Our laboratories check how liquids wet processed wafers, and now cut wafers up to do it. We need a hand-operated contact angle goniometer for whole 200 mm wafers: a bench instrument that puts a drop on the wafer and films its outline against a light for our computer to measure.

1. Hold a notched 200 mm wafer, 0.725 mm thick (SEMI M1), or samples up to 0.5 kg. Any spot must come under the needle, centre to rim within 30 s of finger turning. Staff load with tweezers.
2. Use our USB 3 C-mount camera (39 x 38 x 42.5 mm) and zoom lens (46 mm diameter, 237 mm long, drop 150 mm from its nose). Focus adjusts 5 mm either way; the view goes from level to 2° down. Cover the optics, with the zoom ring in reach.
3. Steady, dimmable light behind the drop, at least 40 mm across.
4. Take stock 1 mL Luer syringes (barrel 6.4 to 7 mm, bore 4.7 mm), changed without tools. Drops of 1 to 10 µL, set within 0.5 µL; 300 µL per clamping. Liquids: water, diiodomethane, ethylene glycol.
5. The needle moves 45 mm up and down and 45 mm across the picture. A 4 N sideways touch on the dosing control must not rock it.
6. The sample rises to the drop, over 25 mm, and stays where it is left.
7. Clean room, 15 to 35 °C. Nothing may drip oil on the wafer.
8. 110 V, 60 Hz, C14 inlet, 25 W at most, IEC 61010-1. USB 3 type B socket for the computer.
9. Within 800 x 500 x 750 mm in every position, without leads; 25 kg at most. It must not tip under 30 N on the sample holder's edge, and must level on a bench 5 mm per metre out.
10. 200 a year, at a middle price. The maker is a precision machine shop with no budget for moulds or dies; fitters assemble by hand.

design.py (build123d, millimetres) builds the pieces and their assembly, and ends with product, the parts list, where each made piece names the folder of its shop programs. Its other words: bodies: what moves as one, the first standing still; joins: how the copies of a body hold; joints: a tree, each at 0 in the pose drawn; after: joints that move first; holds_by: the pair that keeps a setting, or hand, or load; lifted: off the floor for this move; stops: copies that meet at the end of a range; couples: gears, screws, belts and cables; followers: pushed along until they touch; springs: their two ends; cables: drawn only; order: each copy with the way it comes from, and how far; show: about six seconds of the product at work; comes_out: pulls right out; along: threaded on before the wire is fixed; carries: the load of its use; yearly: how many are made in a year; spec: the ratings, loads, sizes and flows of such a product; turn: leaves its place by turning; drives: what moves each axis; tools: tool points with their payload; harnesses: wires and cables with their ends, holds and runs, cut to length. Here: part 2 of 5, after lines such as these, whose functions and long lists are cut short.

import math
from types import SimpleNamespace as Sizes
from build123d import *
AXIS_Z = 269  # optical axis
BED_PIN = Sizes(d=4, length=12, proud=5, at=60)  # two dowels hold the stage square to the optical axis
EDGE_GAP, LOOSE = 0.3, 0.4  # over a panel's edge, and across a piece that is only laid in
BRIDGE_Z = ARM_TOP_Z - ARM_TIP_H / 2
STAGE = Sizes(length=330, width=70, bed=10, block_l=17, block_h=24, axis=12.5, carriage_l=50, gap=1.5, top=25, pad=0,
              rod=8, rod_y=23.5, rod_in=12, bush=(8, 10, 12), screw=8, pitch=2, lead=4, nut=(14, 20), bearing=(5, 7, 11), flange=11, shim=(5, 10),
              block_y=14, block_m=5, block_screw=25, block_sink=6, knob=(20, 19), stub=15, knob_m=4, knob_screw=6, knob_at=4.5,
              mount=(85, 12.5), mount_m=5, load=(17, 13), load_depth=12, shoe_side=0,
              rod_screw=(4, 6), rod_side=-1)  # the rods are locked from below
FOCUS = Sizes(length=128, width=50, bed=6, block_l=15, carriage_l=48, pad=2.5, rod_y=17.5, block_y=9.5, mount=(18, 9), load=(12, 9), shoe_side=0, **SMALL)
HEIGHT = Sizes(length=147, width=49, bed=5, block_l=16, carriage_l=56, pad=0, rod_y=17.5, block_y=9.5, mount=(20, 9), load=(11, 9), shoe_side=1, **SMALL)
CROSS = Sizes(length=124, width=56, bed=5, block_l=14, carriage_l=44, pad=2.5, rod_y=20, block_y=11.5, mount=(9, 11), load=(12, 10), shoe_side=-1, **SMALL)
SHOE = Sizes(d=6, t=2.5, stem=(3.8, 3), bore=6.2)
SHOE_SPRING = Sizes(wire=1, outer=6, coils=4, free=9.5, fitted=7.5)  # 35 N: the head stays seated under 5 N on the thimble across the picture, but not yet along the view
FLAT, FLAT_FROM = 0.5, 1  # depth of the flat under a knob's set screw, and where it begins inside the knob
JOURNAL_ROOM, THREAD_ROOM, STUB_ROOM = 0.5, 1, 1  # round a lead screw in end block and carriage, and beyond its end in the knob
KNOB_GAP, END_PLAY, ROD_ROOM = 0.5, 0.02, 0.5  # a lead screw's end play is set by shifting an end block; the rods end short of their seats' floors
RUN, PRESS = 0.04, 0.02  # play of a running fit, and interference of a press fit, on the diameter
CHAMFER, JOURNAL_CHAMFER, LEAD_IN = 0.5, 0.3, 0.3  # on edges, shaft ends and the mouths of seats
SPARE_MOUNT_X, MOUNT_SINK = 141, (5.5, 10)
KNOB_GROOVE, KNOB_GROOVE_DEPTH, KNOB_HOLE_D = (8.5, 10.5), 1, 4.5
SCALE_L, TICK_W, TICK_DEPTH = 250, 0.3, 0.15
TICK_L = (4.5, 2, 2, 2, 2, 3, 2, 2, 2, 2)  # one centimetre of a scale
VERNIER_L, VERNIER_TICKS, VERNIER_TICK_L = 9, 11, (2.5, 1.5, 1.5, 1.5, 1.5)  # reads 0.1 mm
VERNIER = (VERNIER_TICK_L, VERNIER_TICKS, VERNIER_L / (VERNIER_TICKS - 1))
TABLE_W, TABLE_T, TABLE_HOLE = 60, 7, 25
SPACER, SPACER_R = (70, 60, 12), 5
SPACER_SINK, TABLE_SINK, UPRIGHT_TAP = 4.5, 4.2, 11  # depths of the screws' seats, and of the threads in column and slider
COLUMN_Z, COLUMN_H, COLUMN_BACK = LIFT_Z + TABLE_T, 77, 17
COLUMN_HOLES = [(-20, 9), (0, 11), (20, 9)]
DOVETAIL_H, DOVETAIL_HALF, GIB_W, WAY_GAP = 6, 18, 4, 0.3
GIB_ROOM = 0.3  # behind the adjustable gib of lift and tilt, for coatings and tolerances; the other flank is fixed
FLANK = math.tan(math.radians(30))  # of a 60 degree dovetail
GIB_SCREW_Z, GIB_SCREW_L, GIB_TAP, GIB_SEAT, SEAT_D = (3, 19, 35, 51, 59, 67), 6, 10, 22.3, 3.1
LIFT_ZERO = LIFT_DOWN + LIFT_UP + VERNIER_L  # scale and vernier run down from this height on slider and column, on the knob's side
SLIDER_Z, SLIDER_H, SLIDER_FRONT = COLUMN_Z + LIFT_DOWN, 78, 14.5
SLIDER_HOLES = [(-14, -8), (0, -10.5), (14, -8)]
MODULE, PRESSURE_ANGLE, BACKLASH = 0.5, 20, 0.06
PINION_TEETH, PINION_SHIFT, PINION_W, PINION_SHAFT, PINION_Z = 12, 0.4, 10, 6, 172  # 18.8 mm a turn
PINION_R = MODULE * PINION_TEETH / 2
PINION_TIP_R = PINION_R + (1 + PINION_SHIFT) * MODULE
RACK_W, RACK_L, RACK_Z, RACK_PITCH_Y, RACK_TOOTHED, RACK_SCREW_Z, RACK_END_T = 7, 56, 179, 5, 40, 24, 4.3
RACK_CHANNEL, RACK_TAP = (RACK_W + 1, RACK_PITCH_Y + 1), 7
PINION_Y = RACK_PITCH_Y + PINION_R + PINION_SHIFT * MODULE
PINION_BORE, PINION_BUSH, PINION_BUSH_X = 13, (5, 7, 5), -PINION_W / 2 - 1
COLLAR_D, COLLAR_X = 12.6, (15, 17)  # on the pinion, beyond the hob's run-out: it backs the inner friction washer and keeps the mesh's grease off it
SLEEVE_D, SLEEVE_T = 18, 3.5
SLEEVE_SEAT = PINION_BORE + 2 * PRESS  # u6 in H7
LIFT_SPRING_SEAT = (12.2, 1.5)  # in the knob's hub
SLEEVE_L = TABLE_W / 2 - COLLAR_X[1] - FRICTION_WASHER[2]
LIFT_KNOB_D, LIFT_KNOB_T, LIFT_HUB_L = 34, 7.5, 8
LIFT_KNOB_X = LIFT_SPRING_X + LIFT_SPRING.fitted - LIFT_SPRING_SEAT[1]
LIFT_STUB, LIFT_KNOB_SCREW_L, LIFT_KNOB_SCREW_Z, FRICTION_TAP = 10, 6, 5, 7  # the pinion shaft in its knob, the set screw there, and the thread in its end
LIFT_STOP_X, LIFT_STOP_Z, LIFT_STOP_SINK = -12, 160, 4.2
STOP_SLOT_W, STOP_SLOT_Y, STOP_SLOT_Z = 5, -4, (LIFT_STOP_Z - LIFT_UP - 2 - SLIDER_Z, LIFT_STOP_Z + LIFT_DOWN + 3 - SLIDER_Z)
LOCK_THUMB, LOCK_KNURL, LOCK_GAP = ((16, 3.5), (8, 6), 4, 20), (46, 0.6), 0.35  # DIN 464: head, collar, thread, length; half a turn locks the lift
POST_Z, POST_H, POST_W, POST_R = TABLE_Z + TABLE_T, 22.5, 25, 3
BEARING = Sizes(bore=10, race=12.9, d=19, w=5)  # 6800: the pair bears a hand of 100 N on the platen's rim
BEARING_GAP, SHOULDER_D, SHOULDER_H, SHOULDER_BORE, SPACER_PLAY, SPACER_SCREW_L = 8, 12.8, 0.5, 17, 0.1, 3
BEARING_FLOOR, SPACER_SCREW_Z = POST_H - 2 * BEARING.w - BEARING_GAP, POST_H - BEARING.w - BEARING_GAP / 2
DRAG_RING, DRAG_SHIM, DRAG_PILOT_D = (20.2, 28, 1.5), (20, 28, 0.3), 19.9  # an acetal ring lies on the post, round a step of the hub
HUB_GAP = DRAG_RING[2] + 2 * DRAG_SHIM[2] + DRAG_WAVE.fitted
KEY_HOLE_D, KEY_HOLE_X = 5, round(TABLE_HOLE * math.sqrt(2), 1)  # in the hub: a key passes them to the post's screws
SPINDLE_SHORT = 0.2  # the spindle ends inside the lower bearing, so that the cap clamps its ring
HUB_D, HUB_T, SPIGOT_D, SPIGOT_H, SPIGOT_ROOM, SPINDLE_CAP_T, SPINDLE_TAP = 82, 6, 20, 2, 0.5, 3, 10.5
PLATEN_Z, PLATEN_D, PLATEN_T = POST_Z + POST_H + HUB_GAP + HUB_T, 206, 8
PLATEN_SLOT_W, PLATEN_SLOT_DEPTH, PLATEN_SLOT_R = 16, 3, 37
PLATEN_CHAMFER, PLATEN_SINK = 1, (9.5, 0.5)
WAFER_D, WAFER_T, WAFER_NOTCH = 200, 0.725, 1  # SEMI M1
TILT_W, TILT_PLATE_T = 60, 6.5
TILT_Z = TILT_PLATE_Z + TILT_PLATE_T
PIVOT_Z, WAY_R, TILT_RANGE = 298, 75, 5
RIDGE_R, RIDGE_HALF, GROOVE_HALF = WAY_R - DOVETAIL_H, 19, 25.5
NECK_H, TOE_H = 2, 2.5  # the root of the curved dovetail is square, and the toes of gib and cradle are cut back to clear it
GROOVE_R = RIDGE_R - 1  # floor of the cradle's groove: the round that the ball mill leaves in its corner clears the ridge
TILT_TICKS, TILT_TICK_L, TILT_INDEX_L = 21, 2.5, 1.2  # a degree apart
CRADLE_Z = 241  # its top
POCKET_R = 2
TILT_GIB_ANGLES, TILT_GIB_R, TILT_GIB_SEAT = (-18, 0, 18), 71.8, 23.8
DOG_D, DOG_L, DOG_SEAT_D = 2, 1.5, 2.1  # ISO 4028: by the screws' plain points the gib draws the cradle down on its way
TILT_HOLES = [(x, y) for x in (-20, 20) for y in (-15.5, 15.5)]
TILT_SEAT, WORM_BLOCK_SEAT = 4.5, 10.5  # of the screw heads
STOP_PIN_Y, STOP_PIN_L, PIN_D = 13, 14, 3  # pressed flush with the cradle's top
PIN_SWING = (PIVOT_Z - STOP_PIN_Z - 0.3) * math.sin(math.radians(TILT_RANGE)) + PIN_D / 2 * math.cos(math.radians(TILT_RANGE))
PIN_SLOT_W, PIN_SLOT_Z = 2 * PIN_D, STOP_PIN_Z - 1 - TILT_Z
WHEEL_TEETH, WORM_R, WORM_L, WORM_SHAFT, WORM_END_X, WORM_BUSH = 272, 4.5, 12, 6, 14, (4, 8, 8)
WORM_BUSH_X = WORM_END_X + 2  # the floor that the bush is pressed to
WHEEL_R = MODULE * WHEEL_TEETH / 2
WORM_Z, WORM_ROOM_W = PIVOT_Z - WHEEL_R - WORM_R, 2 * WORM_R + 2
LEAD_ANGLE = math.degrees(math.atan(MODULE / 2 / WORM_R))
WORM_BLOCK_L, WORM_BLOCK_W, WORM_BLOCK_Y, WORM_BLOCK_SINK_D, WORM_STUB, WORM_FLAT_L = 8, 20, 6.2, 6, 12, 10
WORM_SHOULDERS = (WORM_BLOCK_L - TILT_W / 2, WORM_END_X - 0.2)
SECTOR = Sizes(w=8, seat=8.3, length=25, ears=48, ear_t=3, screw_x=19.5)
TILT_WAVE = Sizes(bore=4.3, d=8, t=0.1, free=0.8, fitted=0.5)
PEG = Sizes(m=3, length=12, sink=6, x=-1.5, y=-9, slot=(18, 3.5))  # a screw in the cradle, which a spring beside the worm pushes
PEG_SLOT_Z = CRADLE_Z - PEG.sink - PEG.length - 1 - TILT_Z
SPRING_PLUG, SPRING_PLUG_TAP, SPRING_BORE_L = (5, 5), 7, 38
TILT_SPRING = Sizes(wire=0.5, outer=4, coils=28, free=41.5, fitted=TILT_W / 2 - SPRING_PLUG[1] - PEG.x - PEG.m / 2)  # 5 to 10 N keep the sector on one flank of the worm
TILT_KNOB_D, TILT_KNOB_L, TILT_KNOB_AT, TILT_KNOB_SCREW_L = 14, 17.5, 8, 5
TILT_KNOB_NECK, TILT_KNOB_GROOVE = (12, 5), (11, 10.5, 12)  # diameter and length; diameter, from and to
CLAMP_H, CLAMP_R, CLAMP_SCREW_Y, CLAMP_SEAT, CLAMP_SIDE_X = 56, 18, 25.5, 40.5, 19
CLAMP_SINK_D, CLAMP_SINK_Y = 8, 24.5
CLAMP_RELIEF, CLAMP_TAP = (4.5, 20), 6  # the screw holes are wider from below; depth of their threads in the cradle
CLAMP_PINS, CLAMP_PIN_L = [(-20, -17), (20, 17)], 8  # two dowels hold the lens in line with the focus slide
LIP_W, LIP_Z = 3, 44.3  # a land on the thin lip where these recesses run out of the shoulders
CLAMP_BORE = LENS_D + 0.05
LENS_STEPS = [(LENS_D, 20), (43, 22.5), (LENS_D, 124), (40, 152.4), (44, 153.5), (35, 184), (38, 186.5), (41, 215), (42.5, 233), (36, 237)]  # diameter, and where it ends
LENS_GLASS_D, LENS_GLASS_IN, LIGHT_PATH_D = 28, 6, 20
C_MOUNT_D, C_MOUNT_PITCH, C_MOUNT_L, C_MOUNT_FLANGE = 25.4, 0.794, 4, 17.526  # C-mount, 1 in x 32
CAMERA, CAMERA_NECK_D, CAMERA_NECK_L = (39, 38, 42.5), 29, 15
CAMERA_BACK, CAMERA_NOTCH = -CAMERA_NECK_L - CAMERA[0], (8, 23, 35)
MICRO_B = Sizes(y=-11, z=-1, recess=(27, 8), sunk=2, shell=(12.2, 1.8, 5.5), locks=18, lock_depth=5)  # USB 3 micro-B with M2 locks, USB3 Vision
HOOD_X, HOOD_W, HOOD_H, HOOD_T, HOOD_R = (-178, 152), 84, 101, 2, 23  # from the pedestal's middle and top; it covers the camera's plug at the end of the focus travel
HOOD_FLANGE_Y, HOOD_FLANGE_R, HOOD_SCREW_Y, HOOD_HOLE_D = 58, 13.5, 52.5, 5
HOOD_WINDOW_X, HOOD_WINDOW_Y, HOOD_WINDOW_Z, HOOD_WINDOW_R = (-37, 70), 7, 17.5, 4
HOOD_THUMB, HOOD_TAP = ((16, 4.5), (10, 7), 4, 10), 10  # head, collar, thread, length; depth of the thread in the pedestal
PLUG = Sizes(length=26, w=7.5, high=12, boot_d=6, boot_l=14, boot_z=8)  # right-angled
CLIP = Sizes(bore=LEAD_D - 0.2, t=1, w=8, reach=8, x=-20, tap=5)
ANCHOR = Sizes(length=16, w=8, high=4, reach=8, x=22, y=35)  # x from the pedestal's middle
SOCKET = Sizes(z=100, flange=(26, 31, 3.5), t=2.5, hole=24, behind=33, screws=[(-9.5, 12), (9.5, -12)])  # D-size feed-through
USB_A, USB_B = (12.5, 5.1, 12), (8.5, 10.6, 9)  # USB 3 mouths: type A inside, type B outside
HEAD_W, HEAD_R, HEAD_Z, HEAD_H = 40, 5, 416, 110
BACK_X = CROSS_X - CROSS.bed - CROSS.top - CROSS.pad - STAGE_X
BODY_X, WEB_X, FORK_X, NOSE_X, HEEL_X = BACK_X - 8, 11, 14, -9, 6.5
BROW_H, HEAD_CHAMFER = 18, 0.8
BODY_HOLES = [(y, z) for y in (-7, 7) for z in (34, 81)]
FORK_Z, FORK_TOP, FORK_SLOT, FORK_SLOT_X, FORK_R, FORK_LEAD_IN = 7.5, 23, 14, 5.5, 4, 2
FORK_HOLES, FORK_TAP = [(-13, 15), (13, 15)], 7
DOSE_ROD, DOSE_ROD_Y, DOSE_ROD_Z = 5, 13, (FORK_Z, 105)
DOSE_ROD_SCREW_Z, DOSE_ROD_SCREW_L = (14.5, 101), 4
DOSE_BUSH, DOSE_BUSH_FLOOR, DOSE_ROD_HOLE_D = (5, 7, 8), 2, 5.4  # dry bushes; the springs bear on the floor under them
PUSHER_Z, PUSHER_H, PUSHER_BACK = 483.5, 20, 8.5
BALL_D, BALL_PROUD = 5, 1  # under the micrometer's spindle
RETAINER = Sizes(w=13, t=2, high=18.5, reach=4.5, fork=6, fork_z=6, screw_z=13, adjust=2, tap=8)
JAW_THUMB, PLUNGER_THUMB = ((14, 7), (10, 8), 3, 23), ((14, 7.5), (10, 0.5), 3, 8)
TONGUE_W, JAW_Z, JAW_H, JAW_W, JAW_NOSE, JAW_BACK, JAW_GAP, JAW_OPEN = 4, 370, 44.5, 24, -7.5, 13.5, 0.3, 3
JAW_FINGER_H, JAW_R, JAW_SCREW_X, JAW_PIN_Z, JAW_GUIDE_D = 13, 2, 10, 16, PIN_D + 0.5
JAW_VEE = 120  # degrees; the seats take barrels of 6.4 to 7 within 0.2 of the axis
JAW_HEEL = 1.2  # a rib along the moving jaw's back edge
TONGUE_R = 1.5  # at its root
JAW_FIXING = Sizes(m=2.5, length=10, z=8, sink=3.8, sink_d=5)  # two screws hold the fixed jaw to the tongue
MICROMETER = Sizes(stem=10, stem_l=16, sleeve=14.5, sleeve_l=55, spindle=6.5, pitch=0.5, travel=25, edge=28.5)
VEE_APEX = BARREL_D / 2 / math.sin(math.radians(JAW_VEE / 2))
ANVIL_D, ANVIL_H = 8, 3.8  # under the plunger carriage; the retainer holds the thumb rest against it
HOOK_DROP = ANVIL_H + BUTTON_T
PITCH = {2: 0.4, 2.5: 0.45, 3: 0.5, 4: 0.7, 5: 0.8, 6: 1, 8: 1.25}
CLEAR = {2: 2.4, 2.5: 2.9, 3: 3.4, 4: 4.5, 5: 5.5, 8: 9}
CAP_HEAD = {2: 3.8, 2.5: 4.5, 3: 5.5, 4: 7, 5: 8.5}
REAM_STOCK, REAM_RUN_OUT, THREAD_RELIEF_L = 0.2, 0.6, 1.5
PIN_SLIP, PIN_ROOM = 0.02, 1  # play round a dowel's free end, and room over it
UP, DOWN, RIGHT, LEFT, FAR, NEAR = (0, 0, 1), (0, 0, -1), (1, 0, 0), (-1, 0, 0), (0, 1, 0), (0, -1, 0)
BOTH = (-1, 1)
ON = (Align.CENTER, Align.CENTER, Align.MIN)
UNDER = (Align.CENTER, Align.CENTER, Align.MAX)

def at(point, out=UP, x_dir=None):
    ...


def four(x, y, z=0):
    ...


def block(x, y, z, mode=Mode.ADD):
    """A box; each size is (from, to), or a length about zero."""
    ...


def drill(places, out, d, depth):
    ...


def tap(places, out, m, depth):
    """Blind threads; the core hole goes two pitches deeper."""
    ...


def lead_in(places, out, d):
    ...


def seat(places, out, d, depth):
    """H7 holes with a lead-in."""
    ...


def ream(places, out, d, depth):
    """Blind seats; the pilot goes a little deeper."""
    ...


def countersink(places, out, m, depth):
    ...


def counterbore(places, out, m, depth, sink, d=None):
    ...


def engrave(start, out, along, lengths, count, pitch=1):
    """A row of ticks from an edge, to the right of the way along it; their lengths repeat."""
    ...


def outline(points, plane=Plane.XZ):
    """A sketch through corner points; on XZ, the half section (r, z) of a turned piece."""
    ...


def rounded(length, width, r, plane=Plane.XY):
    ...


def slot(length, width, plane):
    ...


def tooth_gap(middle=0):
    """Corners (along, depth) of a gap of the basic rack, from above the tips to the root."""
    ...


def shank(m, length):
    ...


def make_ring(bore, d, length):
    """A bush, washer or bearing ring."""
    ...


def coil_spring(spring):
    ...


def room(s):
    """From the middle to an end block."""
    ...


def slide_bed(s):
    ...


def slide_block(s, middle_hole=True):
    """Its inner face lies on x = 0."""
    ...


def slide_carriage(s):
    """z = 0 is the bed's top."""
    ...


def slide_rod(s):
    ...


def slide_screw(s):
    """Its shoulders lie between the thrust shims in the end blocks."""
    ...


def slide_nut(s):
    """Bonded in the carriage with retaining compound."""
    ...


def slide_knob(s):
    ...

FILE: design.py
def make_stage_bed():
    with BuildPart() as bed:
        add(slide_bed(STAGE))
        counterbore(four(*STAGE.mount, STAGE.bed) + four(SPARE_MOUNT_X, STAGE.mount[1], STAGE.bed), UP, STAGE.mount_m, STAGE.bed, *MOUNT_SINK)
        ream([(i * BED_PIN.at, 0, 0) for i in BOTH], DOWN, BED_PIN.d + PIN_SLIP, BED_PIN.proud + PIN_ROOM)
        drill(four(room(STAGE) + STAGE.block_l / 2, STAGE.rod_y), DOWN, CLEAR[STAGE.rod_screw[0]], STAGE.bed)  # the rods' set screws and their key pass here
        engrave((-SCALE_L / 2, -STAGE.width / 2, STAGE.bed), NEAR, RIGHT, TICK_L, SCALE_L + 1)
    return bed.part


def make_stage_carriage():
    with BuildPart() as carriage:
        add(slide_carriage(STAGE))
        engrave((VERNIER_L / 2, -STAGE.width / 2, STAGE.gap), NEAR, LEFT, *VERNIER)
    return carriage.part


def make_stage_knob():
    r = STAGE.knob[0] / 2
    with BuildPart() as knob:
        add(slide_knob(STAGE))
        revolve(outline([(r, z) for z in KNOB_GROOVE] + [(r - KNOB_GROOVE_DEPTH, z) for z in KNOB_GROOVE[::-1]]), mode=Mode.SUBTRACT)
        Hole(KNOB_HOLE_D / 2)
    return knob.part


def make_stage_knob_block():
    return slide_block(STAGE)


def make_stage_end_block():
    return slide_block(STAGE, middle_hole=False)


def make_stage_rod():
    return slide_rod(STAGE)


def make_stage_lead_screw():
    return slide_screw(STAGE)


def make_stage_nut():
    return slide_nut(STAGE)


def make_focus_bed():
    return slide_bed(FOCUS)


def make_focus_end_block():
    return slide_block(FOCUS)


def make_focus_carriage():
    return slide_carriage(FOCUS)


def make_focus_rod():
    return slide_rod(FOCUS)


def make_focus_lead_screw():
    return slide_screw(FOCUS)


def make_height_bed():
    return slide_bed(HEIGHT)


def make_height_end_block():
    return slide_block(HEIGHT)


def make_height_carriage():
    return slide_carriage(HEIGHT)


def make_height_rod():
    return slide_rod(HEIGHT)


def make_height_lead_screw():
    return slide_screw(HEIGHT)


def make_cross_bed():
    return slide_bed(CROSS)


def make_cross_end_block():
    return slide_block(CROSS)


def make_cross_carriage():
    return slide_carriage(CROSS)


def make_cross_rod():
    return slide_rod(CROSS)


def make_cross_lead_screw():
    return slide_screw(CROSS)


def make_slide_nut():
    return slide_nut(FOCUS)


def make_slide_knob():
    return slide_knob(FOCUS)


def make_slide_shoe():
    """Its stem stands in the spring. A pin through the bore's mouth holds it down while the rod is slid over its chamfer."""
    with BuildPart() as shoe:
        Cylinder(SHOE.d / 2, SHOE.t, align=ON)
        Cylinder(SHOE.stem[0] / 2, SHOE.stem[1], align=UNDER)
        chamfer([shoe.edges().sort_by(Axis.Z)[k] for k in (0, -1)], CHAMFER)
    return shoe.part


def make_shoe_spring():
    return coil_spring(SHOE_SPRING)


# ---- Lift. x is measured from the platen's axis; y = 0 is the floor of the dovetail groove.

def make_stage_spacer():
    with BuildPart() as spacer:
        extrude(rounded(*SPACER[:2], SPACER_R), SPACER[2])
        counterbore(four(*STAGE.load[::-1], SPACER[2]), UP, 4, SPACER[2], SPACER_SINK)
        drill(four(TABLE_HOLE, TABLE_HOLE), DOWN, 4, SPACER[2])
    return spacer.part


def make_lift_foot():
    with BuildPart() as foot:
        block(TABLE_W, TABLE_W, (0, TABLE_T))
        counterbore(four(TABLE_HOLE, TABLE_HOLE, TABLE_T), UP, 4, TABLE_T, TABLE_SINK)
        countersink([(x, y, 0) for x, y in COLUMN_HOLES], DOWN, 4, TABLE_T)
    return foot.part


def dovetail(half, depth):
    return [(-half, -DOVETAIL_H), (half, -DOVETAIL_H), (half + depth * FLANK, depth - DOVETAIL_H), (-half - depth * FLANK, depth - DOVETAIL_H)]


def make_lift_column():
    half, pinion = TABLE_W / 2, (PINION_Y, PINION_Z - COLUMN_Z)
    with BuildPart() as column:
        block(TABLE_W, (-DOVETAIL_H, COLUMN_BACK), (0, COLUMN_H))
        extrude(outline(dovetail(DOVETAIL_HALF + GIB_W + GIB_ROOM / 2, DOVETAIL_H), Plane((-GIB_ROOM / 2, 0, 0))), COLUMN_H, mode=Mode.SUBTRACT)
        block(RACK_CHANNEL[0], (0, RACK_CHANNEL[1]), (0, COLUMN_H), Mode.SUBTRACT)
        drill([(-half, -DOVETAIL_H / 2, z) for z in GIB_SCREW_Z], LEFT, 3, GIB_TAP)
        # Room and bearing seats of the pinion, threads of stop screw and lock
        ream([(half, *pinion)], RIGHT, PINION_BORE, half - PINION_BUSH_X - REAM_RUN_OUT)
        ream([(PINION_BUSH_X, *pinion)], RIGHT, *PINION_BUSH[1:])
        stop, lock = [(x, COLUMN_BACK, LIFT_STOP_Z - COLUMN_Z) for x in (LIFT_STOP_X, -LIFT_STOP_X)]
        drill([stop, lock], FAR, 4, COLUMN_BACK)
        drill([stop], FAR, CAP_HEAD[4] + 1, LIFT_STOP_SINK)
        tap([(x, y, 0) for x, y in COLUMN_HOLES], DOWN, 4, UPRIGHT_TAP)
        engrave((half, -DOVETAIL_H, LIFT_ZERO - VERNIER_L), RIGHT, UP, *VERNIER)
    return column.part


def make_lift_gib():
    depth = DOVETAIL_H - WAY_GAP
    with BuildPart() as gib:
        extrude(outline([(0, 0), (-depth * FLANK, depth), (-depth * FLANK - GIB_W, depth), (-GIB_W, 0)], Plane.XY), COLUMN_H)
        drill([(DOVETAIL_HALF - GIB_SEAT - GIB_W, DOVETAIL_H / 2, z) for z in GIB_SCREW_Z], LEFT, SEAT_D, GIB_W)  # seats of the screws' tips
    return gib.part


def make_lift_slider():
    low, high = STOP_SLOT_Z
    half = DOVETAIL_HALF - RUN / 2
    with BuildPart() as slider:
        block(TABLE_W, (-SLIDER_FRONT, -DOVETAIL_H - RUN / 2), (0, SLIDER_H))
        block(2 * half, (-SLIDER_FRONT, -DOVETAIL_H), (0, SLIDER_H))
        extrude(outline(dovetail(half, DOVETAIL_H - WAY_GAP), Plane.XY), SLIDER_H)
        extrude(slot(high - low, STOP_SLOT_W, Plane((LIFT_STOP_X, 0, (low + high) / 2), UP, FAR)), STOP_SLOT_Y, mode=Mode.SUBTRACT)  # for the stop screw
        tap([(0, -WAY_GAP, RACK_Z - SLIDER_Z + k * RACK_SCREW_Z) for k in BOTH], FAR, 2.5, RACK_TAP)
        tap([(x, y, SLIDER_H) for x, y in SLIDER_HOLES], UP, 4, UPRIGHT_TAP)
        engrave((TABLE_W / 2, -DOVETAIL_H, LIFT_ZERO), RIGHT, DOWN, TICK_L, LIFT_ZERO)
    return slider.part


def rack_gaps():
    """Middles of the tooth gaps; one lies at the pinion's height."""
    return [z for k in range(-20, 21) if abs(z := PINION_Z - RACK_Z + k * math.pi * MODULE) < RACK_TOOTHED / 2 - 1]


def make_rack():
    line = RACK_PITCH_Y + WAY_GAP
    with BuildPart() as rack:
        block(RACK_W, (0, RACK_END_T), RACK_L)
        block(RACK_W, (0, line + MODULE), RACK_TOOTHED)
        for middle in rack_gaps():
            extrude(outline([(line - depth, z) for z, depth in tooth_gap(middle)], Plane.YZ), RACK_W, both=True, mode=Mode.SUBTRACT)
        countersink([(0, RACK_END_T, k * RACK_SCREW_Z) for k in BOTH], FAR, 2.5, RACK_END_T)
    return rack.part


def make_pinion():
    pressure = math.radians(PRESSURE_ANGLE)
    base, root, tip = PINION_R * math.cos(pressure), PINION_TIP_R - 2.25 * MODULE, PINION_TIP_R

    def flank(r, side):
        roll = math.acos(min(base / r, 1))
        angle = (math.pi / 2 + 2 * PINION_SHIFT * math.tan(pressure)) / PINION_TEETH + math.tan(pressure) - pressure - math.tan(roll) + roll
        return r * math.cos(angle), side * r * math.sin(angle)

    tail, nose = PINION_BUSH_X - PINION_BUSH[2] + KNOB_GAP, LIFT_KNOB_X + LIFT_STUB
    neck, journal = (PINION_BUSH[0] - RUN) / 2, (PINION_SHAFT - RUN) / 2
    with BuildSketch() as tooth:
        with BuildLine():
            for side in BOTH:
                ThreePointArc(flank(base, side), flank((base + tip) / 2, side), flank(tip, side))
            ThreePointArc(flank(tip, -1), (tip, 0), flank(tip, 1))
            Polyline(flank(base, -1), flank(root - 0.5, -1), flank(root - 0.5, 1), flank(base, 1))
        make_face()
    with BuildPart() as pinion:
        revolve(outline([(0, tail), (neck - JOURNAL_CHAMFER, tail), (neck, tail + JOURNAL_CHAMFER), (neck, COLLAR_X[0]), *[(COLLAR_D / 2, z) for z in COLLAR_X],
                         (journal, COLLAR_X[1]), (journal, nose - JOURNAL_CHAMFER), (journal - JOURNAL_CHAMFER, nose), (0, nose)]))
        with BuildSketch():
            Circle(root)
            with PolarLocations(0, PINION_TEETH):
                add(tooth.sketch)
        extrude(amount=PINION_W / 2, both=True)
        block((-PINION_SHAFT, FLAT - PINION_SHAFT / 2), PINION_SHAFT, (LIFT_KNOB_X + FLAT_FROM, nose), Mode.SUBTRACT)
        tap([(0, 0, nose)], UP, 3, FRICTION_TAP)
    return pinion.part


def make_pinion_sleeve():
    with BuildPart() as sleeve:
        Cylinder(SLEEVE_SEAT / 2, SLEEVE_L, align=UNDER)
        Cylinder(SLEEVE_D / 2, SLEEVE_T, align=ON)
        chamfer([sleeve.edges().sort_by(Axis.Z)[k] for k in (0, -1)], CHAMFER)
        seat([(0, 0, -SLEEVE_L)], DOWN, PINION_SHAFT, SLEEVE_L + SLEEVE_T)
    return sleeve.part


def make_lift_knob():
    with BuildPart() as knob:
        with Locations((0, 0, LIFT_HUB_L)):
            Cylinder(LIFT_KNOB_D / 2, LIFT_KNOB_T, align=ON)
        chamfer(knob.edges().filter_by(GeomType.CIRCLE), CHAMFER)
        Cylinder(SLEEVE_D / 2, LIFT_HUB_L, align=ON)
        drill([(0, 0, 0)], DOWN, *LIFT_SPRING_SEAT)
        ream([(0, 0, LIFT_SPRING_SEAT[1])], DOWN, PINION_SHAFT, LIFT_STUB + KNOB_GAP - LIFT_SPRING_SEAT[1])
        countersink([(0, 0, LIFT_HUB_L + LIFT_KNOB_T)], UP, 3, LIFT_KNOB_T)  # its screw sets the friction
        drill([(-SLEEVE_D / 2, 0, LIFT_KNOB_SCREW_Z)], LEFT, 4, SLEEVE_D / 2)
    return knob.part


def make_lift_lock():
    """Its tip presses the slider into the gibs."""
    (head, collar, _, _), (grooves, groove) = LOCK_THUMB, LOCK_KNURL
    with BuildPart() as lock:
        add(thumbscrew(*LOCK_THUMB))
        with Locations((0, 0, collar[1])), PolarLocations(head[0] / 2, grooves):
            Box(groove, groove, head[1], rotation=(0, 0, 45), align=ON, mode=Mode.SUBTRACT)
    return lock.part


def make_lift_table():
    with BuildPart() as table:
        block(TABLE_W, TABLE_W, (0, TABLE_T))
        countersink([(x, y, TABLE_T) for x, y in SLIDER_HOLES], UP, 4, TABLE_T)
        drill(four(TABLE_HOLE, TABLE_HOLE), DOWN, 4, TABLE_T)
    return table.part


# ---- Platen

def make_platen_post():
    with BuildPart() as post:
        extrude(rounded(TABLE_W, TABLE_W, POST_R), TABLE_T)
        extrude(rounded(POST_W, POST_W, POST_R), POST_H)
        counterbore(four(TABLE_HOLE, TABLE_HOLE, TABLE_T), UP, 4, TABLE_T, TABLE_SINK)
        # One seat for both bearings, and the thread of the spacer's set screw
        Hole(SHOULDER_BORE / 2)
        seat([(0, 0, POST_H)], UP, BEARING.d - PRESS / 2, POST_H - BEARING_FLOOR)
        drill([(POST_W / 2, 0, SPACER_SCREW_Z)], RIGHT, 3, POST_W / 2)
    return post.part


def make_outer_bearing_spacer():
    return make_ring(SHOULDER_BORE, BEARING.d - SPACER_PLAY, BEARING_GAP)


def make_inner_bearing_spacer():
    """As long as the outer one, so that the cap clamps the inner rings without loading the balls."""
    return make_ring(BEARING.bore + SPACER_PLAY / 2, SHOULDER_D, BEARING_GAP)


def make_drag_ring():
    return make_ring(*DRAG_RING)


def make_platen_hub():
    r, shoulder, end, top = BEARING.bore / 2, SHOULDER_D / 2, BEARING_FLOOR - POST_H + SPINDLE_SHORT, HUB_GAP + HUB_T
    pilot, spigot = DRAG_PILOT_D / 2, (SPIGOT_D - RUN) / 2
    with BuildPart() as hub:
        revolve(outline([(0, end), (r - JOURNAL_CHAMFER, end), (r, end + JOURNAL_CHAMFER), (r, 0), (shoulder, 0), (shoulder, SHOULDER_H),
                         (pilot - JOURNAL_CHAMFER, SHOULDER_H), (pilot, SHOULDER_H + JOURNAL_CHAMFER), (pilot, HUB_GAP), (HUB_D / 2 - CHAMFER, HUB_GAP), (HUB_D / 2, HUB_GAP + CHAMFER),
                         (HUB_D / 2, top), (spigot, top), (spigot, top + SPIGOT_H - CHAMFER), (spigot - CHAMFER, top + SPIGOT_H), (0, top + SPIGOT_H)]))
        drill(four(TABLE_HOLE, TABLE_HOLE, top), UP, 4, HUB_T)
        drill([(i * KEY_HOLE_X, 0, top) for i in BOTH], UP, KEY_HOLE_D, HUB_T)
        tap([(0, 0, end)], DOWN, 4, SPINDLE_TAP)
    return hub.part


def make_spindle_cap():
    with BuildPart() as cap:
        Cylinder(SHOULDER_D / 2, SPINDLE_CAP_T, align=ON)
        countersink([(0, 0, SPINDLE_CAP_T)], UP, 4, SPINDLE_CAP_T)
    return cap.part


def make_platen():
    """Wafer chuck 200."""
    with BuildPart() as platen:
        Cylinder(PLATEN_D / 2, PLATEN_T, align=ON)
        chamfer(platen.edges().filter_by(GeomType.CIRCLE), PLATEN_CHAMFER)
        with BuildSketch(Plane.XY.offset(PLATEN_T)):  # room for tweezers under the wafer
            with PolarLocations(PLATEN_SLOT_R + PLATEN_D / 4, 4):
                SlotOverall(PLATEN_D / 2, PLATEN_SLOT_W)
        extrude(amount=-PLATEN_SLOT_DEPTH, mode=Mode.SUBTRACT)
        drill(four(TABLE_HOLE, TABLE_HOLE, PLATEN_T), UP, *PLATEN_SINK)  # the heads lie below the wafer
        countersink(four(TABLE_HOLE, TABLE_HOLE, PLATEN_T - PLATEN_SINK[1]), UP, 4, PLATEN_T)
        seat([(0, 0, 0)], DOWN, SPIGOT_D, SPIGOT_H + SPIGOT_ROOM)
    return platen.part


def make_wafer():
    with BuildPart() as wafer:
        with BuildSketch():
            Circle(WAFER_D / 2)
            with Locations((0, WAFER_D / 2)):
                RegularPolygon(WAFER_NOTCH, 4, mode=Mode.SUBTRACT)
        extrude(amount=WAFER_T)
    return wafer.part


# ---- Camera tilt: a cradle on a curved dovetail, turned by a worm

def about_pivot(section, z, mode=Mode.ADD):
    """Revolves (y, radius) corners about the tilt axis, for a piece whose origin is at height z."""
    revolve(outline([(y, PIVOT_Z - z - r) for y, r in section], Plane.YZ), Axis((0, 0, PIVOT_Z - z), FAR), mode=mode)


def ridge_half(r):
    """Half the width of the curved dovetail at this radius."""
    return RIDGE_HALF + (WAY_R - r) * FLANK


def tilt_gib_places(y):
    return [(TILT_GIB_R * math.sin(math.radians(a)), y, PIVOT_Z - CRADLE_Z - TILT_GIB_R * math.cos(math.radians(a))) for a in TILT_GIB_ANGLES]


def make_tilt_plate():
    with BuildPart() as plate:
        block(TILT_W, TILT_W, (0, TILT_PLATE_T))
        countersink(four(*FOCUS.load, TILT_PLATE_T), UP, 4, TILT_PLATE_T)
        drill([(x, y, 0) for x, y in TILT_HOLES] + [((WORM_BLOCK_L - TILT_W) / 2, j * WORM_BLOCK_Y, 0) for j in BOTH], DOWN, 3, TILT_PLATE_T)
    return plate.part


def make_tilt_base():
    half, high, neck = TILT_W / 2, CRADLE_Z - TILT_Z, ridge_half(WAY_R - NECK_H)
    with BuildPart() as base:
        block(TILT_W, TILT_W, (0, high))
        about_pivot([(-half, 0), (half, 0), (half, RIDGE_R), (-half, RIDGE_R)], TILT_Z, Mode.SUBTRACT)
        for j in BOTH:
            about_pivot([(j * y, r) for y, r in ((neck, WAY_R - NECK_H), (neck, WAY_R), (half, WAY_R), (half, RIDGE_R - 1), (ridge_half(RIDGE_R - 1), RIDGE_R - 1))], TILT_Z, Mode.SUBTRACT)
        extrude(rounded(2 * WORM_BLOCK_L, WORM_BLOCK_W + 2 * RUN, POCKET_R, Plane((-half, 0, 0))), high, mode=Mode.SUBTRACT)
        # Room for the worm, its bush, the spring, the slots of peg and stop pin, and the screws
        extrude(rounded(TILT_W, WORM_ROOM_W, POCKET_R, Plane((WORM_END_X - half, 0, 0))), high, mode=Mode.SUBTRACT)
        ream([(half, 0, WORM_Z - TILT_Z)], RIGHT, WORM_BUSH[1], half - WORM_BUSH_X)
        drill([(half, 0, WORM_Z - TILT_Z)], RIGHT, WORM_BUSH[0] + JOURNAL_ROOM, half)
        drill([(half, PEG.y, WORM_Z - TILT_Z)], RIGHT, SPRING_PLUG[0] - PITCH[SPRING_PLUG[0]], SPRING_BORE_L)
        drill([(half, PEG.y, WORM_Z - TILT_Z)], RIGHT, SPRING_PLUG[0], SPRING_PLUG_TAP)
        extrude(slot(*PEG.slot, Plane((PEG.x, PEG.y, PEG_SLOT_Z))), high, mode=Mode.SUBTRACT)
        extrude(slot(2 * PIN_SWING, PIN_SLOT_W, Plane((0, STOP_PIN_Y, PIN_SLOT_Z))), high, mode=Mode.SUBTRACT)
        counterbore([(x, y, high) for x, y in TILT_HOLES], UP, 3, high, high - TILT_SEAT)
        with Locations(Plane((0, -half, PIVOT_Z - TILT_Z), DOWN, NEAR)):  # degree scale
            with PolarLocations(WAY_R, TILT_TICKS, -(TILT_TICKS // 2), TILT_TICKS):
                Box(2 * TILT_TICK_L, TICK_W, 2 * TICK_DEPTH, mode=Mode.SUBTRACT)
    return base.part


def make_tilt_cradle():
    """The far flank of its dovetail is cut in the solid; the near one is the gib."""
    half, rail = TILT_W / 2, WAY_R - RUN / 2
    corner, toe = (ridge_half(r) + RUN / 2 for r in (GROOVE_R, WAY_R - TOE_H))
    with BuildPart() as cradle:
        block(TILT_W, TILT_W, (TILT_Z - CRADLE_Z, 0))
        about_pivot([(-half, rail), (-GROOVE_HALF, rail), (-GROOVE_HALF, GROOVE_R), (corner, GROOVE_R), (toe, WAY_R - TOE_H), (toe, rail),
                     (half, rail), (half, WAY_R + half), (-half, WAY_R + half)], CRADLE_Z, Mode.SUBTRACT)
        drill(tilt_gib_places(-half), NEAR, 3, half - GROOVE_HALF)
        block(TICK_W, (-half, TICK_DEPTH - half), (TILT_Z - CRADLE_Z, PIVOT_Z - WAY_R - CRADLE_Z + TILT_INDEX_L), Mode.SUBTRACT)  # index line
        # Seats of sector, stop pin and peg, and threads
        extrude(rounded(SECTOR.length + 2 * POCKET_R, SECTOR.seat, POCKET_R), TILT_Z - CRADLE_Z, mode=Mode.SUBTRACT)
        extrude(rounded(SECTOR.ears + 2 * POCKET_R, SECTOR.seat, POCKET_R), -SECTOR.ear_t, mode=Mode.SUBTRACT)
        drill([(i * SECTOR.screw_x, 0, 0) for i in BOTH], UP, 3, CRADLE_Z - TILT_Z)
        seat([(0, STOP_PIN_Y, 0)], UP, PIN_D - PRESS, CRADLE_Z - TILT_Z)
        drill([(PEG.x, PEG.y, 0)], UP, CAP_HEAD[PEG.m] + 1, PEG.sink)
        drill([(PEG.x, PEG.y, 0)], UP, PEG.m, CRADLE_Z - TILT_Z)
        tap([(0, j * CLAMP_SCREW_Y, 0) for j in BOTH], UP, 3, CLAMP_TAP)
        ream([(x, y, 0) for x, y in CLAMP_PINS], UP, PIN_D - PRESS, CLAMP_PIN_L / 2)
    return cradle.part


def make_tilt_gib():
    outer, inner, back = WAY_R - WAY_GAP, GROOVE_R + WAY_GAP, GROOVE_HALF - GIB_ROOM
    flank = [(back - RUN / 2 - ridge_half(r), r) for r in (WAY_R - TOE_H, inner)]
    with BuildPart() as gib:
        block(TILT_W, TILT_W, (TILT_Z - CRADLE_Z, 0))
        about_pivot([*flank, (0, inner), (0, outer), (flank[0][0], outer)], CRADLE_Z, Mode.INTERSECT)
        drill(tilt_gib_places(0), NEAR, DOG_SEAT_D, back - TILT_GIB_SEAT)
    return gib.part


def make_worm_sector():
    reach = round(SECTOR.length / 2 / (math.pi * MODULE))
    with BuildPart() as gap:
        extrude(outline([(x, depth - WHEEL_R) for x, depth in tooth_gap()]), SECTOR.w, both=True)
    with BuildPart() as sector:
        block(SECTOR.length, SECTOR.w - RUN, (WORM_Z - CRADLE_Z, -SECTOR.ear_t))
        about_pivot([(-SECTOR.w, 0), (SECTOR.w, 0), (SECTOR.w, WHEEL_R + MODULE), (-SECTOR.w, WHEEL_R + MODULE)], CRADLE_Z, Mode.INTERSECT)
        with Locations(*[Location((0, 0, PIVOT_Z - CRADLE_Z), (0, k * 360 / WHEEL_TEETH, LEAD_ANGLE)) for k in range(-reach, reach + 1)]):
            add(gap.part, mode=Mode.SUBTRACT)
        block(SECTOR.ears, SECTOR.w - RUN, (-SECTOR.ear_t, -WAY_GAP))
        countersink([(i * SECTOR.screw_x, 0, -WAY_GAP) for i in BOTH], UP, 3, SECTOR.ear_t)
    return sector.part

def make_worm():
    """One start, right-handed."""
    lead, tip, r, journal = math.pi * MODULE, WORM_R + MODULE, WORM_SHAFT / 2, (WORM_BUSH[0] - RUN) / 2
    nose, (near, far), tail = -TILT_W / 2 - TILT_WAVE.fitted - WORM_STUB, WORM_SHOULDERS, WORM_BUSH_X + WORM_BUSH[2]
    with BuildPart() as groove:
        sweep(outline([(WORM_R - depth, z) for z, depth in tooth_gap()]), Edge.make_helix(lead, lead, WORM_R), is_frenet=True)
    with BuildPart() as worm:
        revolve(outline([(0, nose), (journal - JOURNAL_CHAMFER, nose), (journal, nose + JOURNAL_CHAMFER), (journal, near), (r, near), (r, -WORM_L / 2), (tip, -WORM_L / 2),
                         (tip, WORM_L / 2), (r, WORM_L / 2), (r, far), (journal, far), (journal, tail - JOURNAL_CHAMFER), (journal - JOURNAL_CHAMFER, tail), (0, tail)]))
        turns = math.ceil(WORM_L / 2 / lead) + 1
        for k in range(-turns, turns - 1):
            with Locations((0, 0, (k + 0.5) * lead)):
                add(groove.part, mode=Mode.SUBTRACT)
        block((WORM_BUSH[0] / 2 - FLAT, r), WORM_SHAFT, (nose, nose + WORM_FLAT_L), Mode.SUBTRACT)
    return worm.part


def make_worm_block():
    """It shares the tilt base's origin."""
    x, high = (WORM_BLOCK_L - TILT_W) / 2, CRADLE_Z - TILT_Z
    with BuildPart() as bearing:
        block((-TILT_W / 2, WORM_BLOCK_L - TILT_W / 2), WORM_BLOCK_W, (0, high))
        chamfer(bearing.edges().filter_by(Axis.Z).group_by(Axis.X)[-1], POCKET_R)
        about_pivot([(-TILT_W, 0), (TILT_W, 0), (TILT_W, RIDGE_R), (-TILT_W, RIDGE_R)], TILT_Z, Mode.SUBTRACT)
        seat([(WORM_SHOULDERS[0], 0, WORM_Z - TILT_Z)], RIGHT, WORM_BUSH[0], WORM_BLOCK_L)
        counterbore([(x, j * WORM_BLOCK_Y, high) for j in BOTH], UP, 3, high, high - WORM_BLOCK_SEAT, WORM_BLOCK_SINK_D)
    return bearing.part


def make_tilt_spring():
    return coil_spring(TILT_SPRING)


def make_tilt_knob():
    r, (neck, neck_l), (groove, low, high) = TILT_KNOB_D / 2, TILT_KNOB_NECK, TILT_KNOB_GROOVE
    with BuildPart() as knob:
        revolve(outline([(0, 0), (neck / 2, 0), (neck / 2, neck_l), (r, neck_l + CHAMFER), (r, low), (groove / 2, low), (groove / 2, high), (r, high),
                         (r, TILT_KNOB_L - CHAMFER), (r - CHAMFER, TILT_KNOB_L), (0, TILT_KNOB_L)]))
        ream([(0, 0, 0)], DOWN, WORM_BUSH[0], WORM_STUB + STUB_ROOM)
        drill([(-r, 0, TILT_KNOB_AT)], LEFT, 3, r)
    return knob.part


# ---- Optics

def make_lens_clamp():
    axis = AXIS_Z - CRADLE_Z
    with BuildPart() as clamp:
        block(TILT_W, TILT_W, (0, CLAMP_H))
        fillet(clamp.edges().filter_by(Axis.X).group_by(Axis.Z)[-1], CLAMP_R)
        seat([(TILT_W / 2, 0, axis)], RIGHT, CLAMP_BORE, TILT_W)
        lead_in([(-TILT_W / 2, 0, axis)], LEFT, CLAMP_BORE)
        drill([(0, j * CLAMP_SINK_Y, CLAMP_H) for j in BOTH], UP, CLAMP_SINK_D, CLAMP_H - CLAMP_SEAT)
        for j in BOTH:
            block(LIP_W, (j * CLAMP_SINK_Y, j * TILT_W / 2), (LIP_Z, CLAMP_H), Mode.SUBTRACT)
        counterbore([(0, j * CLAMP_SCREW_Y, 0) for j in BOTH], DOWN, 3, CLAMP_SEAT, CLAMP_RELIEF[1], CLAMP_RELIEF[0])
        ream([(x, y, 0) for x, y in CLAMP_PINS], DOWN, PIN_D + PIN_SLIP, CLAMP_PIN_L / 2 + PIN_ROOM)
        tap([(CLIP.x, TILT_W / 2, axis - CLIP.reach)], FAR, 3, CLIP.tap)
        drill([(0, 0, CLAMP_H)], UP, 4, CLAMP_H - axis)
        drill([(CLAMP_SIDE_X, -TILT_W / 2, axis)], NEAR, 4, TILT_W / 2)
    return clamp.part


def make_lens():
    starts, length = [0] + [end for _, end in LENS_STEPS], LENS_STEPS[-1][1]
    steps = [(d / 2, z) for (d, end), start in zip(LENS_STEPS, starts) for z in (start, end)]
    with BuildPart() as lens:
        revolve(outline([(0, -C_MOUNT_L), (C_MOUNT_D / 2, -C_MOUNT_L), (C_MOUNT_D / 2, 0), *steps, (0, length)]))
        drill([(0, 0, length)], UP, LENS_GLASS_D - 2, LENS_GLASS_IN)
        drill([(0, 0, length - LENS_GLASS_IN)], DOWN, LENS_GLASS_D, 2.3)  # cell of the front glass
        Hole(LIGHT_PATH_D / 2)
    return lens.part


def make_lens_glass():
    r = LENS_GLASS_D / 2
    with BuildPart() as glass:
        with BuildSketch(Plane.XZ):
            with BuildLine():
                Polyline((0, 4), (0, 0), (r, 0), (r, 2))
                TangentArc((0, 4), (r, 2), tangent=(1, 0))
            make_face()
        revolve()
    return glass.part


def make_camera():
    """Its C-mount flange lies on x = 0."""
    (length, width, high), back = CAMERA, CAMERA_BACK
    port = Plane((back + MICRO_B.sunk, MICRO_B.y, MICRO_B.z), UP, LEFT)
    with BuildPart() as camera:
        extrude(rounded(width, high, 1.5, Plane((back, 0, 0), FAR, RIGHT)), length)
        with Locations(at((0, 0, 0), RIGHT)):
            Cylinder(CAMERA_NECK_D / 2, CAMERA_NECK_L, align=UNDER)
        block((back, back + CAMERA_NOTCH[0]), (width / 2 - CAMERA_NOTCH[1], width / 2), (-high / 2, CAMERA_NOTCH[2] - high / 2), Mode.SUBTRACT)
        extrude(slot(*MICRO_B.recess, port), MICRO_B.sunk, mode=Mode.SUBTRACT)
        with Locations(port):
            Box(*[size + LOOSE / 2 for size in MICRO_B.shell], align=UNDER, mode=Mode.SUBTRACT)
            drill([(i * MICRO_B.locks / 2, 0, 0) for i in BOTH], UP, 2, MICRO_B.lock_depth)
        drill([(0, 0, 0)], RIGHT, C_MOUNT_D, C_MOUNT_L + 2)
        drill([(0, 0, 0)], RIGHT, LIGHT_PATH_D, C_MOUNT_FLANGE)
    return camera.part


def make_camera_plug():
    """It bears on z = 0, and its lead leaves toward +y."""
    with BuildPart() as plug:
        extrude(slot(PLUG.length, PLUG.w, Plane.XY), PLUG.high)
        fillet(plug.edges().group_by(Axis.Z)[-1], 0.8)
        Box(*MICRO_B.shell, align=UNDER)
        with Locations(at((0, 0, PLUG.boot_z), FAR)):
            Cylinder(PLUG.boot_d / 2, PLUG.boot_l, align=ON)
        drill([(i * MICRO_B.locks / 2, 0, 0) for i in BOTH], DOWN, CLEAR[2], PLUG.high)
    return plug.part


def make_lead_clip():
    """Its screw stands on the origin, and the lead runs along x."""
    r = CLIP.bore / 2 + CLIP.t
    with BuildPart() as clip:
        block(CLIP.w, (0, CLIP.reach), (0, 2 * CLIP.t))
        Cylinder(CLIP.w / 2, 2 * CLIP.t, align=ON)
        with Locations(at((0, CLIP.reach, r), RIGHT)):
            Cylinder(r, CLIP.w)
            Hole(CLIP.bore / 2)
        Hole(CLEAR[3] / 2)
    return clip.part


def make_lead_anchor():
    """Its screw stands on the origin; the tie passes under the bridge at the other end."""
    with BuildPart() as anchor:
        extrude(rounded(ANCHOR.length, ANCHOR.w, 1, Plane((-ANCHOR.reach / 2, 0, 0))), ANCHOR.high)
        with Locations((-ANCHOR.reach, 0, ANCHOR.high / 2)):
            Box(3, ANCHOR.w, 1.5, mode=Mode.SUBTRACT)
        countersink([(0, 0, ANCHOR.high)], UP, 3, ANCHOR.high)
    return anchor.part


def make_usb_socket():
    with BuildPart() as socket:
        extrude(rounded(*SOCKET.flange), SOCKET.t)
        Cylinder((SOCKET.hole - LOOSE) / 2, SOCKET.behind, align=UNDER)
        for z, out, mouth in ((SOCKET.t, UP, USB_B), (-SOCKET.behind, DOWN, USB_A)):
            with Locations(at((0, 0, z), out, RIGHT)):
                Box(*mouth, align=UNDER, mode=Mode.SUBTRACT)
        drill([(x, y, SOCKET.t) for x, y in SOCKET.screws], UP, CLEAR[3], SOCKET.t)
    return socket.part


def make_hood():
    outer, inner, length = HOOD_W / 2, HOOD_W / 2 - HOOD_T, HOOD_X[1] - HOOD_X[0]
    half = [(inner, HOOD_H - HOOD_T, HOOD_R - HOOD_T), (inner, 0, 2 * HOOD_T), (HOOD_FLANGE_Y, 0, 0), (HOOD_FLANGE_Y, HOOD_T, 0), (outer, HOOD_T, HOOD_T), (outer, HOOD_H, HOOD_R)]
    with BuildPart() as hood:
        with BuildSketch(Plane.YZ.offset(HOOD_X[0])) as section:
            Polygon(*[(y, z) for y, z, _ in half], *[(-y, z) for y, z, _ in half[::-1]], align=None)
            for y, z, r in half:
                if r:
                    fillet([v for v in section.vertices() if math.dist((abs(v.X), v.Y), (y, z)) < 0.01], r)
        extrude(amount=length)
        tips = hood.edges().filter_by(Axis.Z).group_by(Axis.Y)
        fillet(tips[0] + tips[-1], HOOD_FLANGE_R)
        block(HOOD_WINDOW_X, (-outer, HOOD_WINDOW_Y), (HOOD_WINDOW_Z, HOOD_H), Mode.SUBTRACT)
        rim = hood.edges(Select.LAST)
        fillet(rim.filter_by(Axis.Y).group_by(Axis.Z)[0] + rim.filter_by(Axis.Z).group_by(Axis.Y)[-1], HOOD_WINDOW_R)
        drill([(0, j * HOOD_SCREW_Y, 0) for j in BOTH], DOWN, HOOD_HOLE_D, HOOD_T)
    return hood.part


def thread_relief(m):
    """Radius and length of the groove in which an outside thread ends."""
    return m / 2 - 0.7 * PITCH[m], THREAD_RELIEF_L


def thumbscrew(head, collar, m, length):
    """head and collar are (diameter, height); the thread ends in a relief."""
    with BuildPart() as screw:
        with Locations((0, 0, collar[1])):
            Cylinder(head[0] / 2, head[1], align=ON)
        chamfer(screw.edges().filter_by(GeomType.CIRCLE), CHAMFER)
        neck, relief = thread_relief(m)
        revolve(outline([*shank(m, length), (m / 2, -relief), (neck, -relief), (neck, 0), (collar[0] / 2, 0), (collar[0] / 2, collar[1]), (0, collar[1])]))
    return screw.part


def make_hood_thumbscrew():
    return thumbscrew(*HOOD_THUMB)


def make_jaw_thumbscrew():
    return thumbscrew(*JAW_THUMB)


def make_plunger_thumbscrew():
    return thumbscrew(*PLUNGER_THUMB)


# ---- Dosing head. x = 0 is the needle's axis.

def head_outline(x):
    return rounded(HEAD_W, HEAD_H, HEAD_R, Plane((x, 0, HEAD_H / 2), FAR, RIGHT))


def make_back_plate():
    thick = BACK_X - BODY_X
    with BuildPart() as plate:
        extrude(head_outline(0), thick)
        countersink([(0, y, BRIDGE_Z - HEAD_Z + z) for y, z, _ in four(*CROSS.load)], LEFT, 4, thick)
        drill([(0, y, z) for y, z in BODY_HOLES], LEFT, 4, thick)
    return plate.part


def make_dosing_body():
    brow = HEAD_H - BROW_H
    with BuildPart() as body:
        extrude(head_outline(NOSE_X), BODY_X - NOSE_X)
        chamfer(body.faces().sort_by(Axis.X)[0].edges(), HEAD_CHAMFER)
        block((NOSE_X, WEB_X), HEAD_W, (0, brow), Mode.SUBTRACT)
        block((NOSE_X, FORK_X), HEAD_W, (0, FORK_TOP), Mode.SUBTRACT)
        seat([(0, 0, HEAD_H)], UP, MICROMETER.stem, BROW_H)
        drill([(NOSE_X, 0, DOSE_ROD_SCREW_Z[1])], LEFT, 3, -NOSE_X)
        for j in BOTH:
            seat([(0, j * DOSE_ROD_Y, brow)], DOWN, DOSE_ROD, DOSE_ROD_Z[1] - brow)
            drill([(0, j * HEAD_W / 2, DOSE_ROD_SCREW_Z[1])], (0, j, 0), 3, HEAD_W / 2 - DOSE_ROD_Y)
        countersink([(WEB_X, y, z) for y, z in BODY_HOLES], LEFT, 4, BODY_X - WEB_X)
        countersink([(BODY_X, y, z) for y, z in FORK_HOLES], RIGHT, 3, BODY_X - FORK_X)
    return body.part


def make_syringe_block():
    """The lower block, with the tongue that carries the jaws."""
    jaw = JAW_Z - HEAD_Z
    with BuildPart() as fork:
        block((NOSE_X, FORK_X), HEAD_W, (0, FORK_TOP))
        fillet(fork.edges().filter_by(Axis.X).group_by(Axis.Z)[0], HEAD_R)
        block((NOSE_X, HEEL_X), HEAD_W, (0, FORK_Z), Mode.SUBTRACT)
        fillet(fork.edges().filter_by(Axis.Z).group_by(Axis.X)[0], FORK_R)
        extrude(slot(2 * (FORK_SLOT_X - NOSE_X), FORK_SLOT, Plane((NOSE_X, 0, 0))), FORK_TOP, mode=Mode.SUBTRACT)
        chamfer(fork.edges(Select.LAST).filter_by(Axis.Z).group_by(Axis.X)[0], FORK_LEAD_IN)
        block((HEEL_X, JAW_BACK), TONGUE_W, (jaw, 0))
        fillet(fork.edges().filter_by(Axis.X).group_by(Axis.Z)[1].filter_by_position(Axis.Y, -TONGUE_W, TONGUE_W), TONGUE_R)
        for j in BOTH:
            seat([(0, j * DOSE_ROD_Y, FORK_TOP)], UP, DOSE_ROD, FORK_TOP)
            drill([(0, j * HEAD_W / 2, DOSE_ROD_SCREW_Z[0])], (0, j, 0), 3, HEAD_W / 2 - DOSE_ROD_Y)
        seat([(JAW_SCREW_X, TONGUE_W / 2, jaw + JAW_H / 2 + k * JAW_PIN_Z) for k in BOTH], FAR, PIN_D + PIN_SLIP, TONGUE_W)
        drill([(JAW_SCREW_X, TONGUE_W / 2, jaw + JAW_H / 2 + k * JAW_FIXING.z) for k in BOTH], FAR, JAW_FIXING.m, TONGUE_W)
        drill([(JAW_SCREW_X, TONGUE_W / 2, jaw + JAW_H / 2)], FAR, CLEAR[3], TONGUE_W)
        tap([(FORK_X, y, z) for y, z in FORK_HOLES], RIGHT, 3, FORK_TAP)
    return fork.part


def jaw(inner, outer, screw_hole):
    spread = VEE_APEX * math.tan(math.radians(JAW_VEE / 2))
    with BuildPart() as half:
        block((JAW_NOSE, JAW_BACK), (inner, outer), JAW_H)
        fillet(half.edges().filter_by(Axis.Z).group_by(Axis.X)[0], JAW_R)
        block((JAW_NOSE, HEEL_X), JAW_W, JAW_H - 2 * JAW_FINGER_H, Mode.SUBTRACT)
        extrude(outline([(spread, 0), (0, VEE_APEX), (-spread, 0), (0, -VEE_APEX)], Plane.XY), JAW_H / 2, both=True, mode=Mode.SUBTRACT)
        drill([(JAW_SCREW_X, JAW_W / 2, 0)], FAR, screw_hole, JAW_W)
    return half.part


def make_fixed_jaw():
    with BuildPart() as half:
        add(jaw(TONGUE_W / 2, JAW_W / 2, 3))
        seat([(JAW_SCREW_X, TONGUE_W / 2, k * JAW_PIN_Z) for k in BOTH], NEAR, PIN_D - PRESS, JAW_W)
        counterbore([(JAW_SCREW_X, JAW_W / 2, k * JAW_FIXING.z) for k in BOTH], FAR, JAW_FIXING.m, JAW_W, JAW_FIXING.sink, JAW_FIXING.sink_d)
    return half.part


def make_moving_jaw():
    """A strap clamp: it rocks on its heel, loose on the pins, and gives the barrel a fifth of the screw's force."""
    inner = -TONGUE_W / 2 - JAW_GAP
    with BuildPart() as half:
        add(jaw(inner, -JAW_W / 2, CLEAR[3]))
        block((JAW_BACK - JAW_HEEL, JAW_BACK), (inner, inner + JAW_GAP), JAW_H)
        drill([(JAW_SCREW_X, inner, k * JAW_PIN_Z) for k in BOTH], FAR, JAW_GUIDE_D, JAW_W)
    return half.part


def make_plunger_carriage():
    with BuildPart() as pusher:
        block((NOSE_X, PUSHER_BACK), HEAD_W, (0, PUSHER_H))
        chamfer(pusher.edges().filter_by(Axis.Z), HEAD_CHAMFER)
        Cylinder(ANVIL_D / 2, ANVIL_H, align=UNDER)
        ream([(0, j * DOSE_ROD_Y, PUSHER_H) for j in BOTH], UP, DOSE_BUSH[1], PUSHER_H - DOSE_BUSH_FLOOR)
        drill([(0, j * DOSE_ROD_Y, 0) for j in BOTH], DOWN, DOSE_ROD_HOLE_D, PUSHER_H)
        ream([(0, 0, PUSHER_H)], UP, BALL_D - PRESS, BALL_D - BALL_PROUD - REAM_RUN_OUT)
        tap([(NOSE_X, 0, RETAINER.screw_z - HOOK_DROP)], LEFT, 3, RETAINER.tap)
    return pusher.part
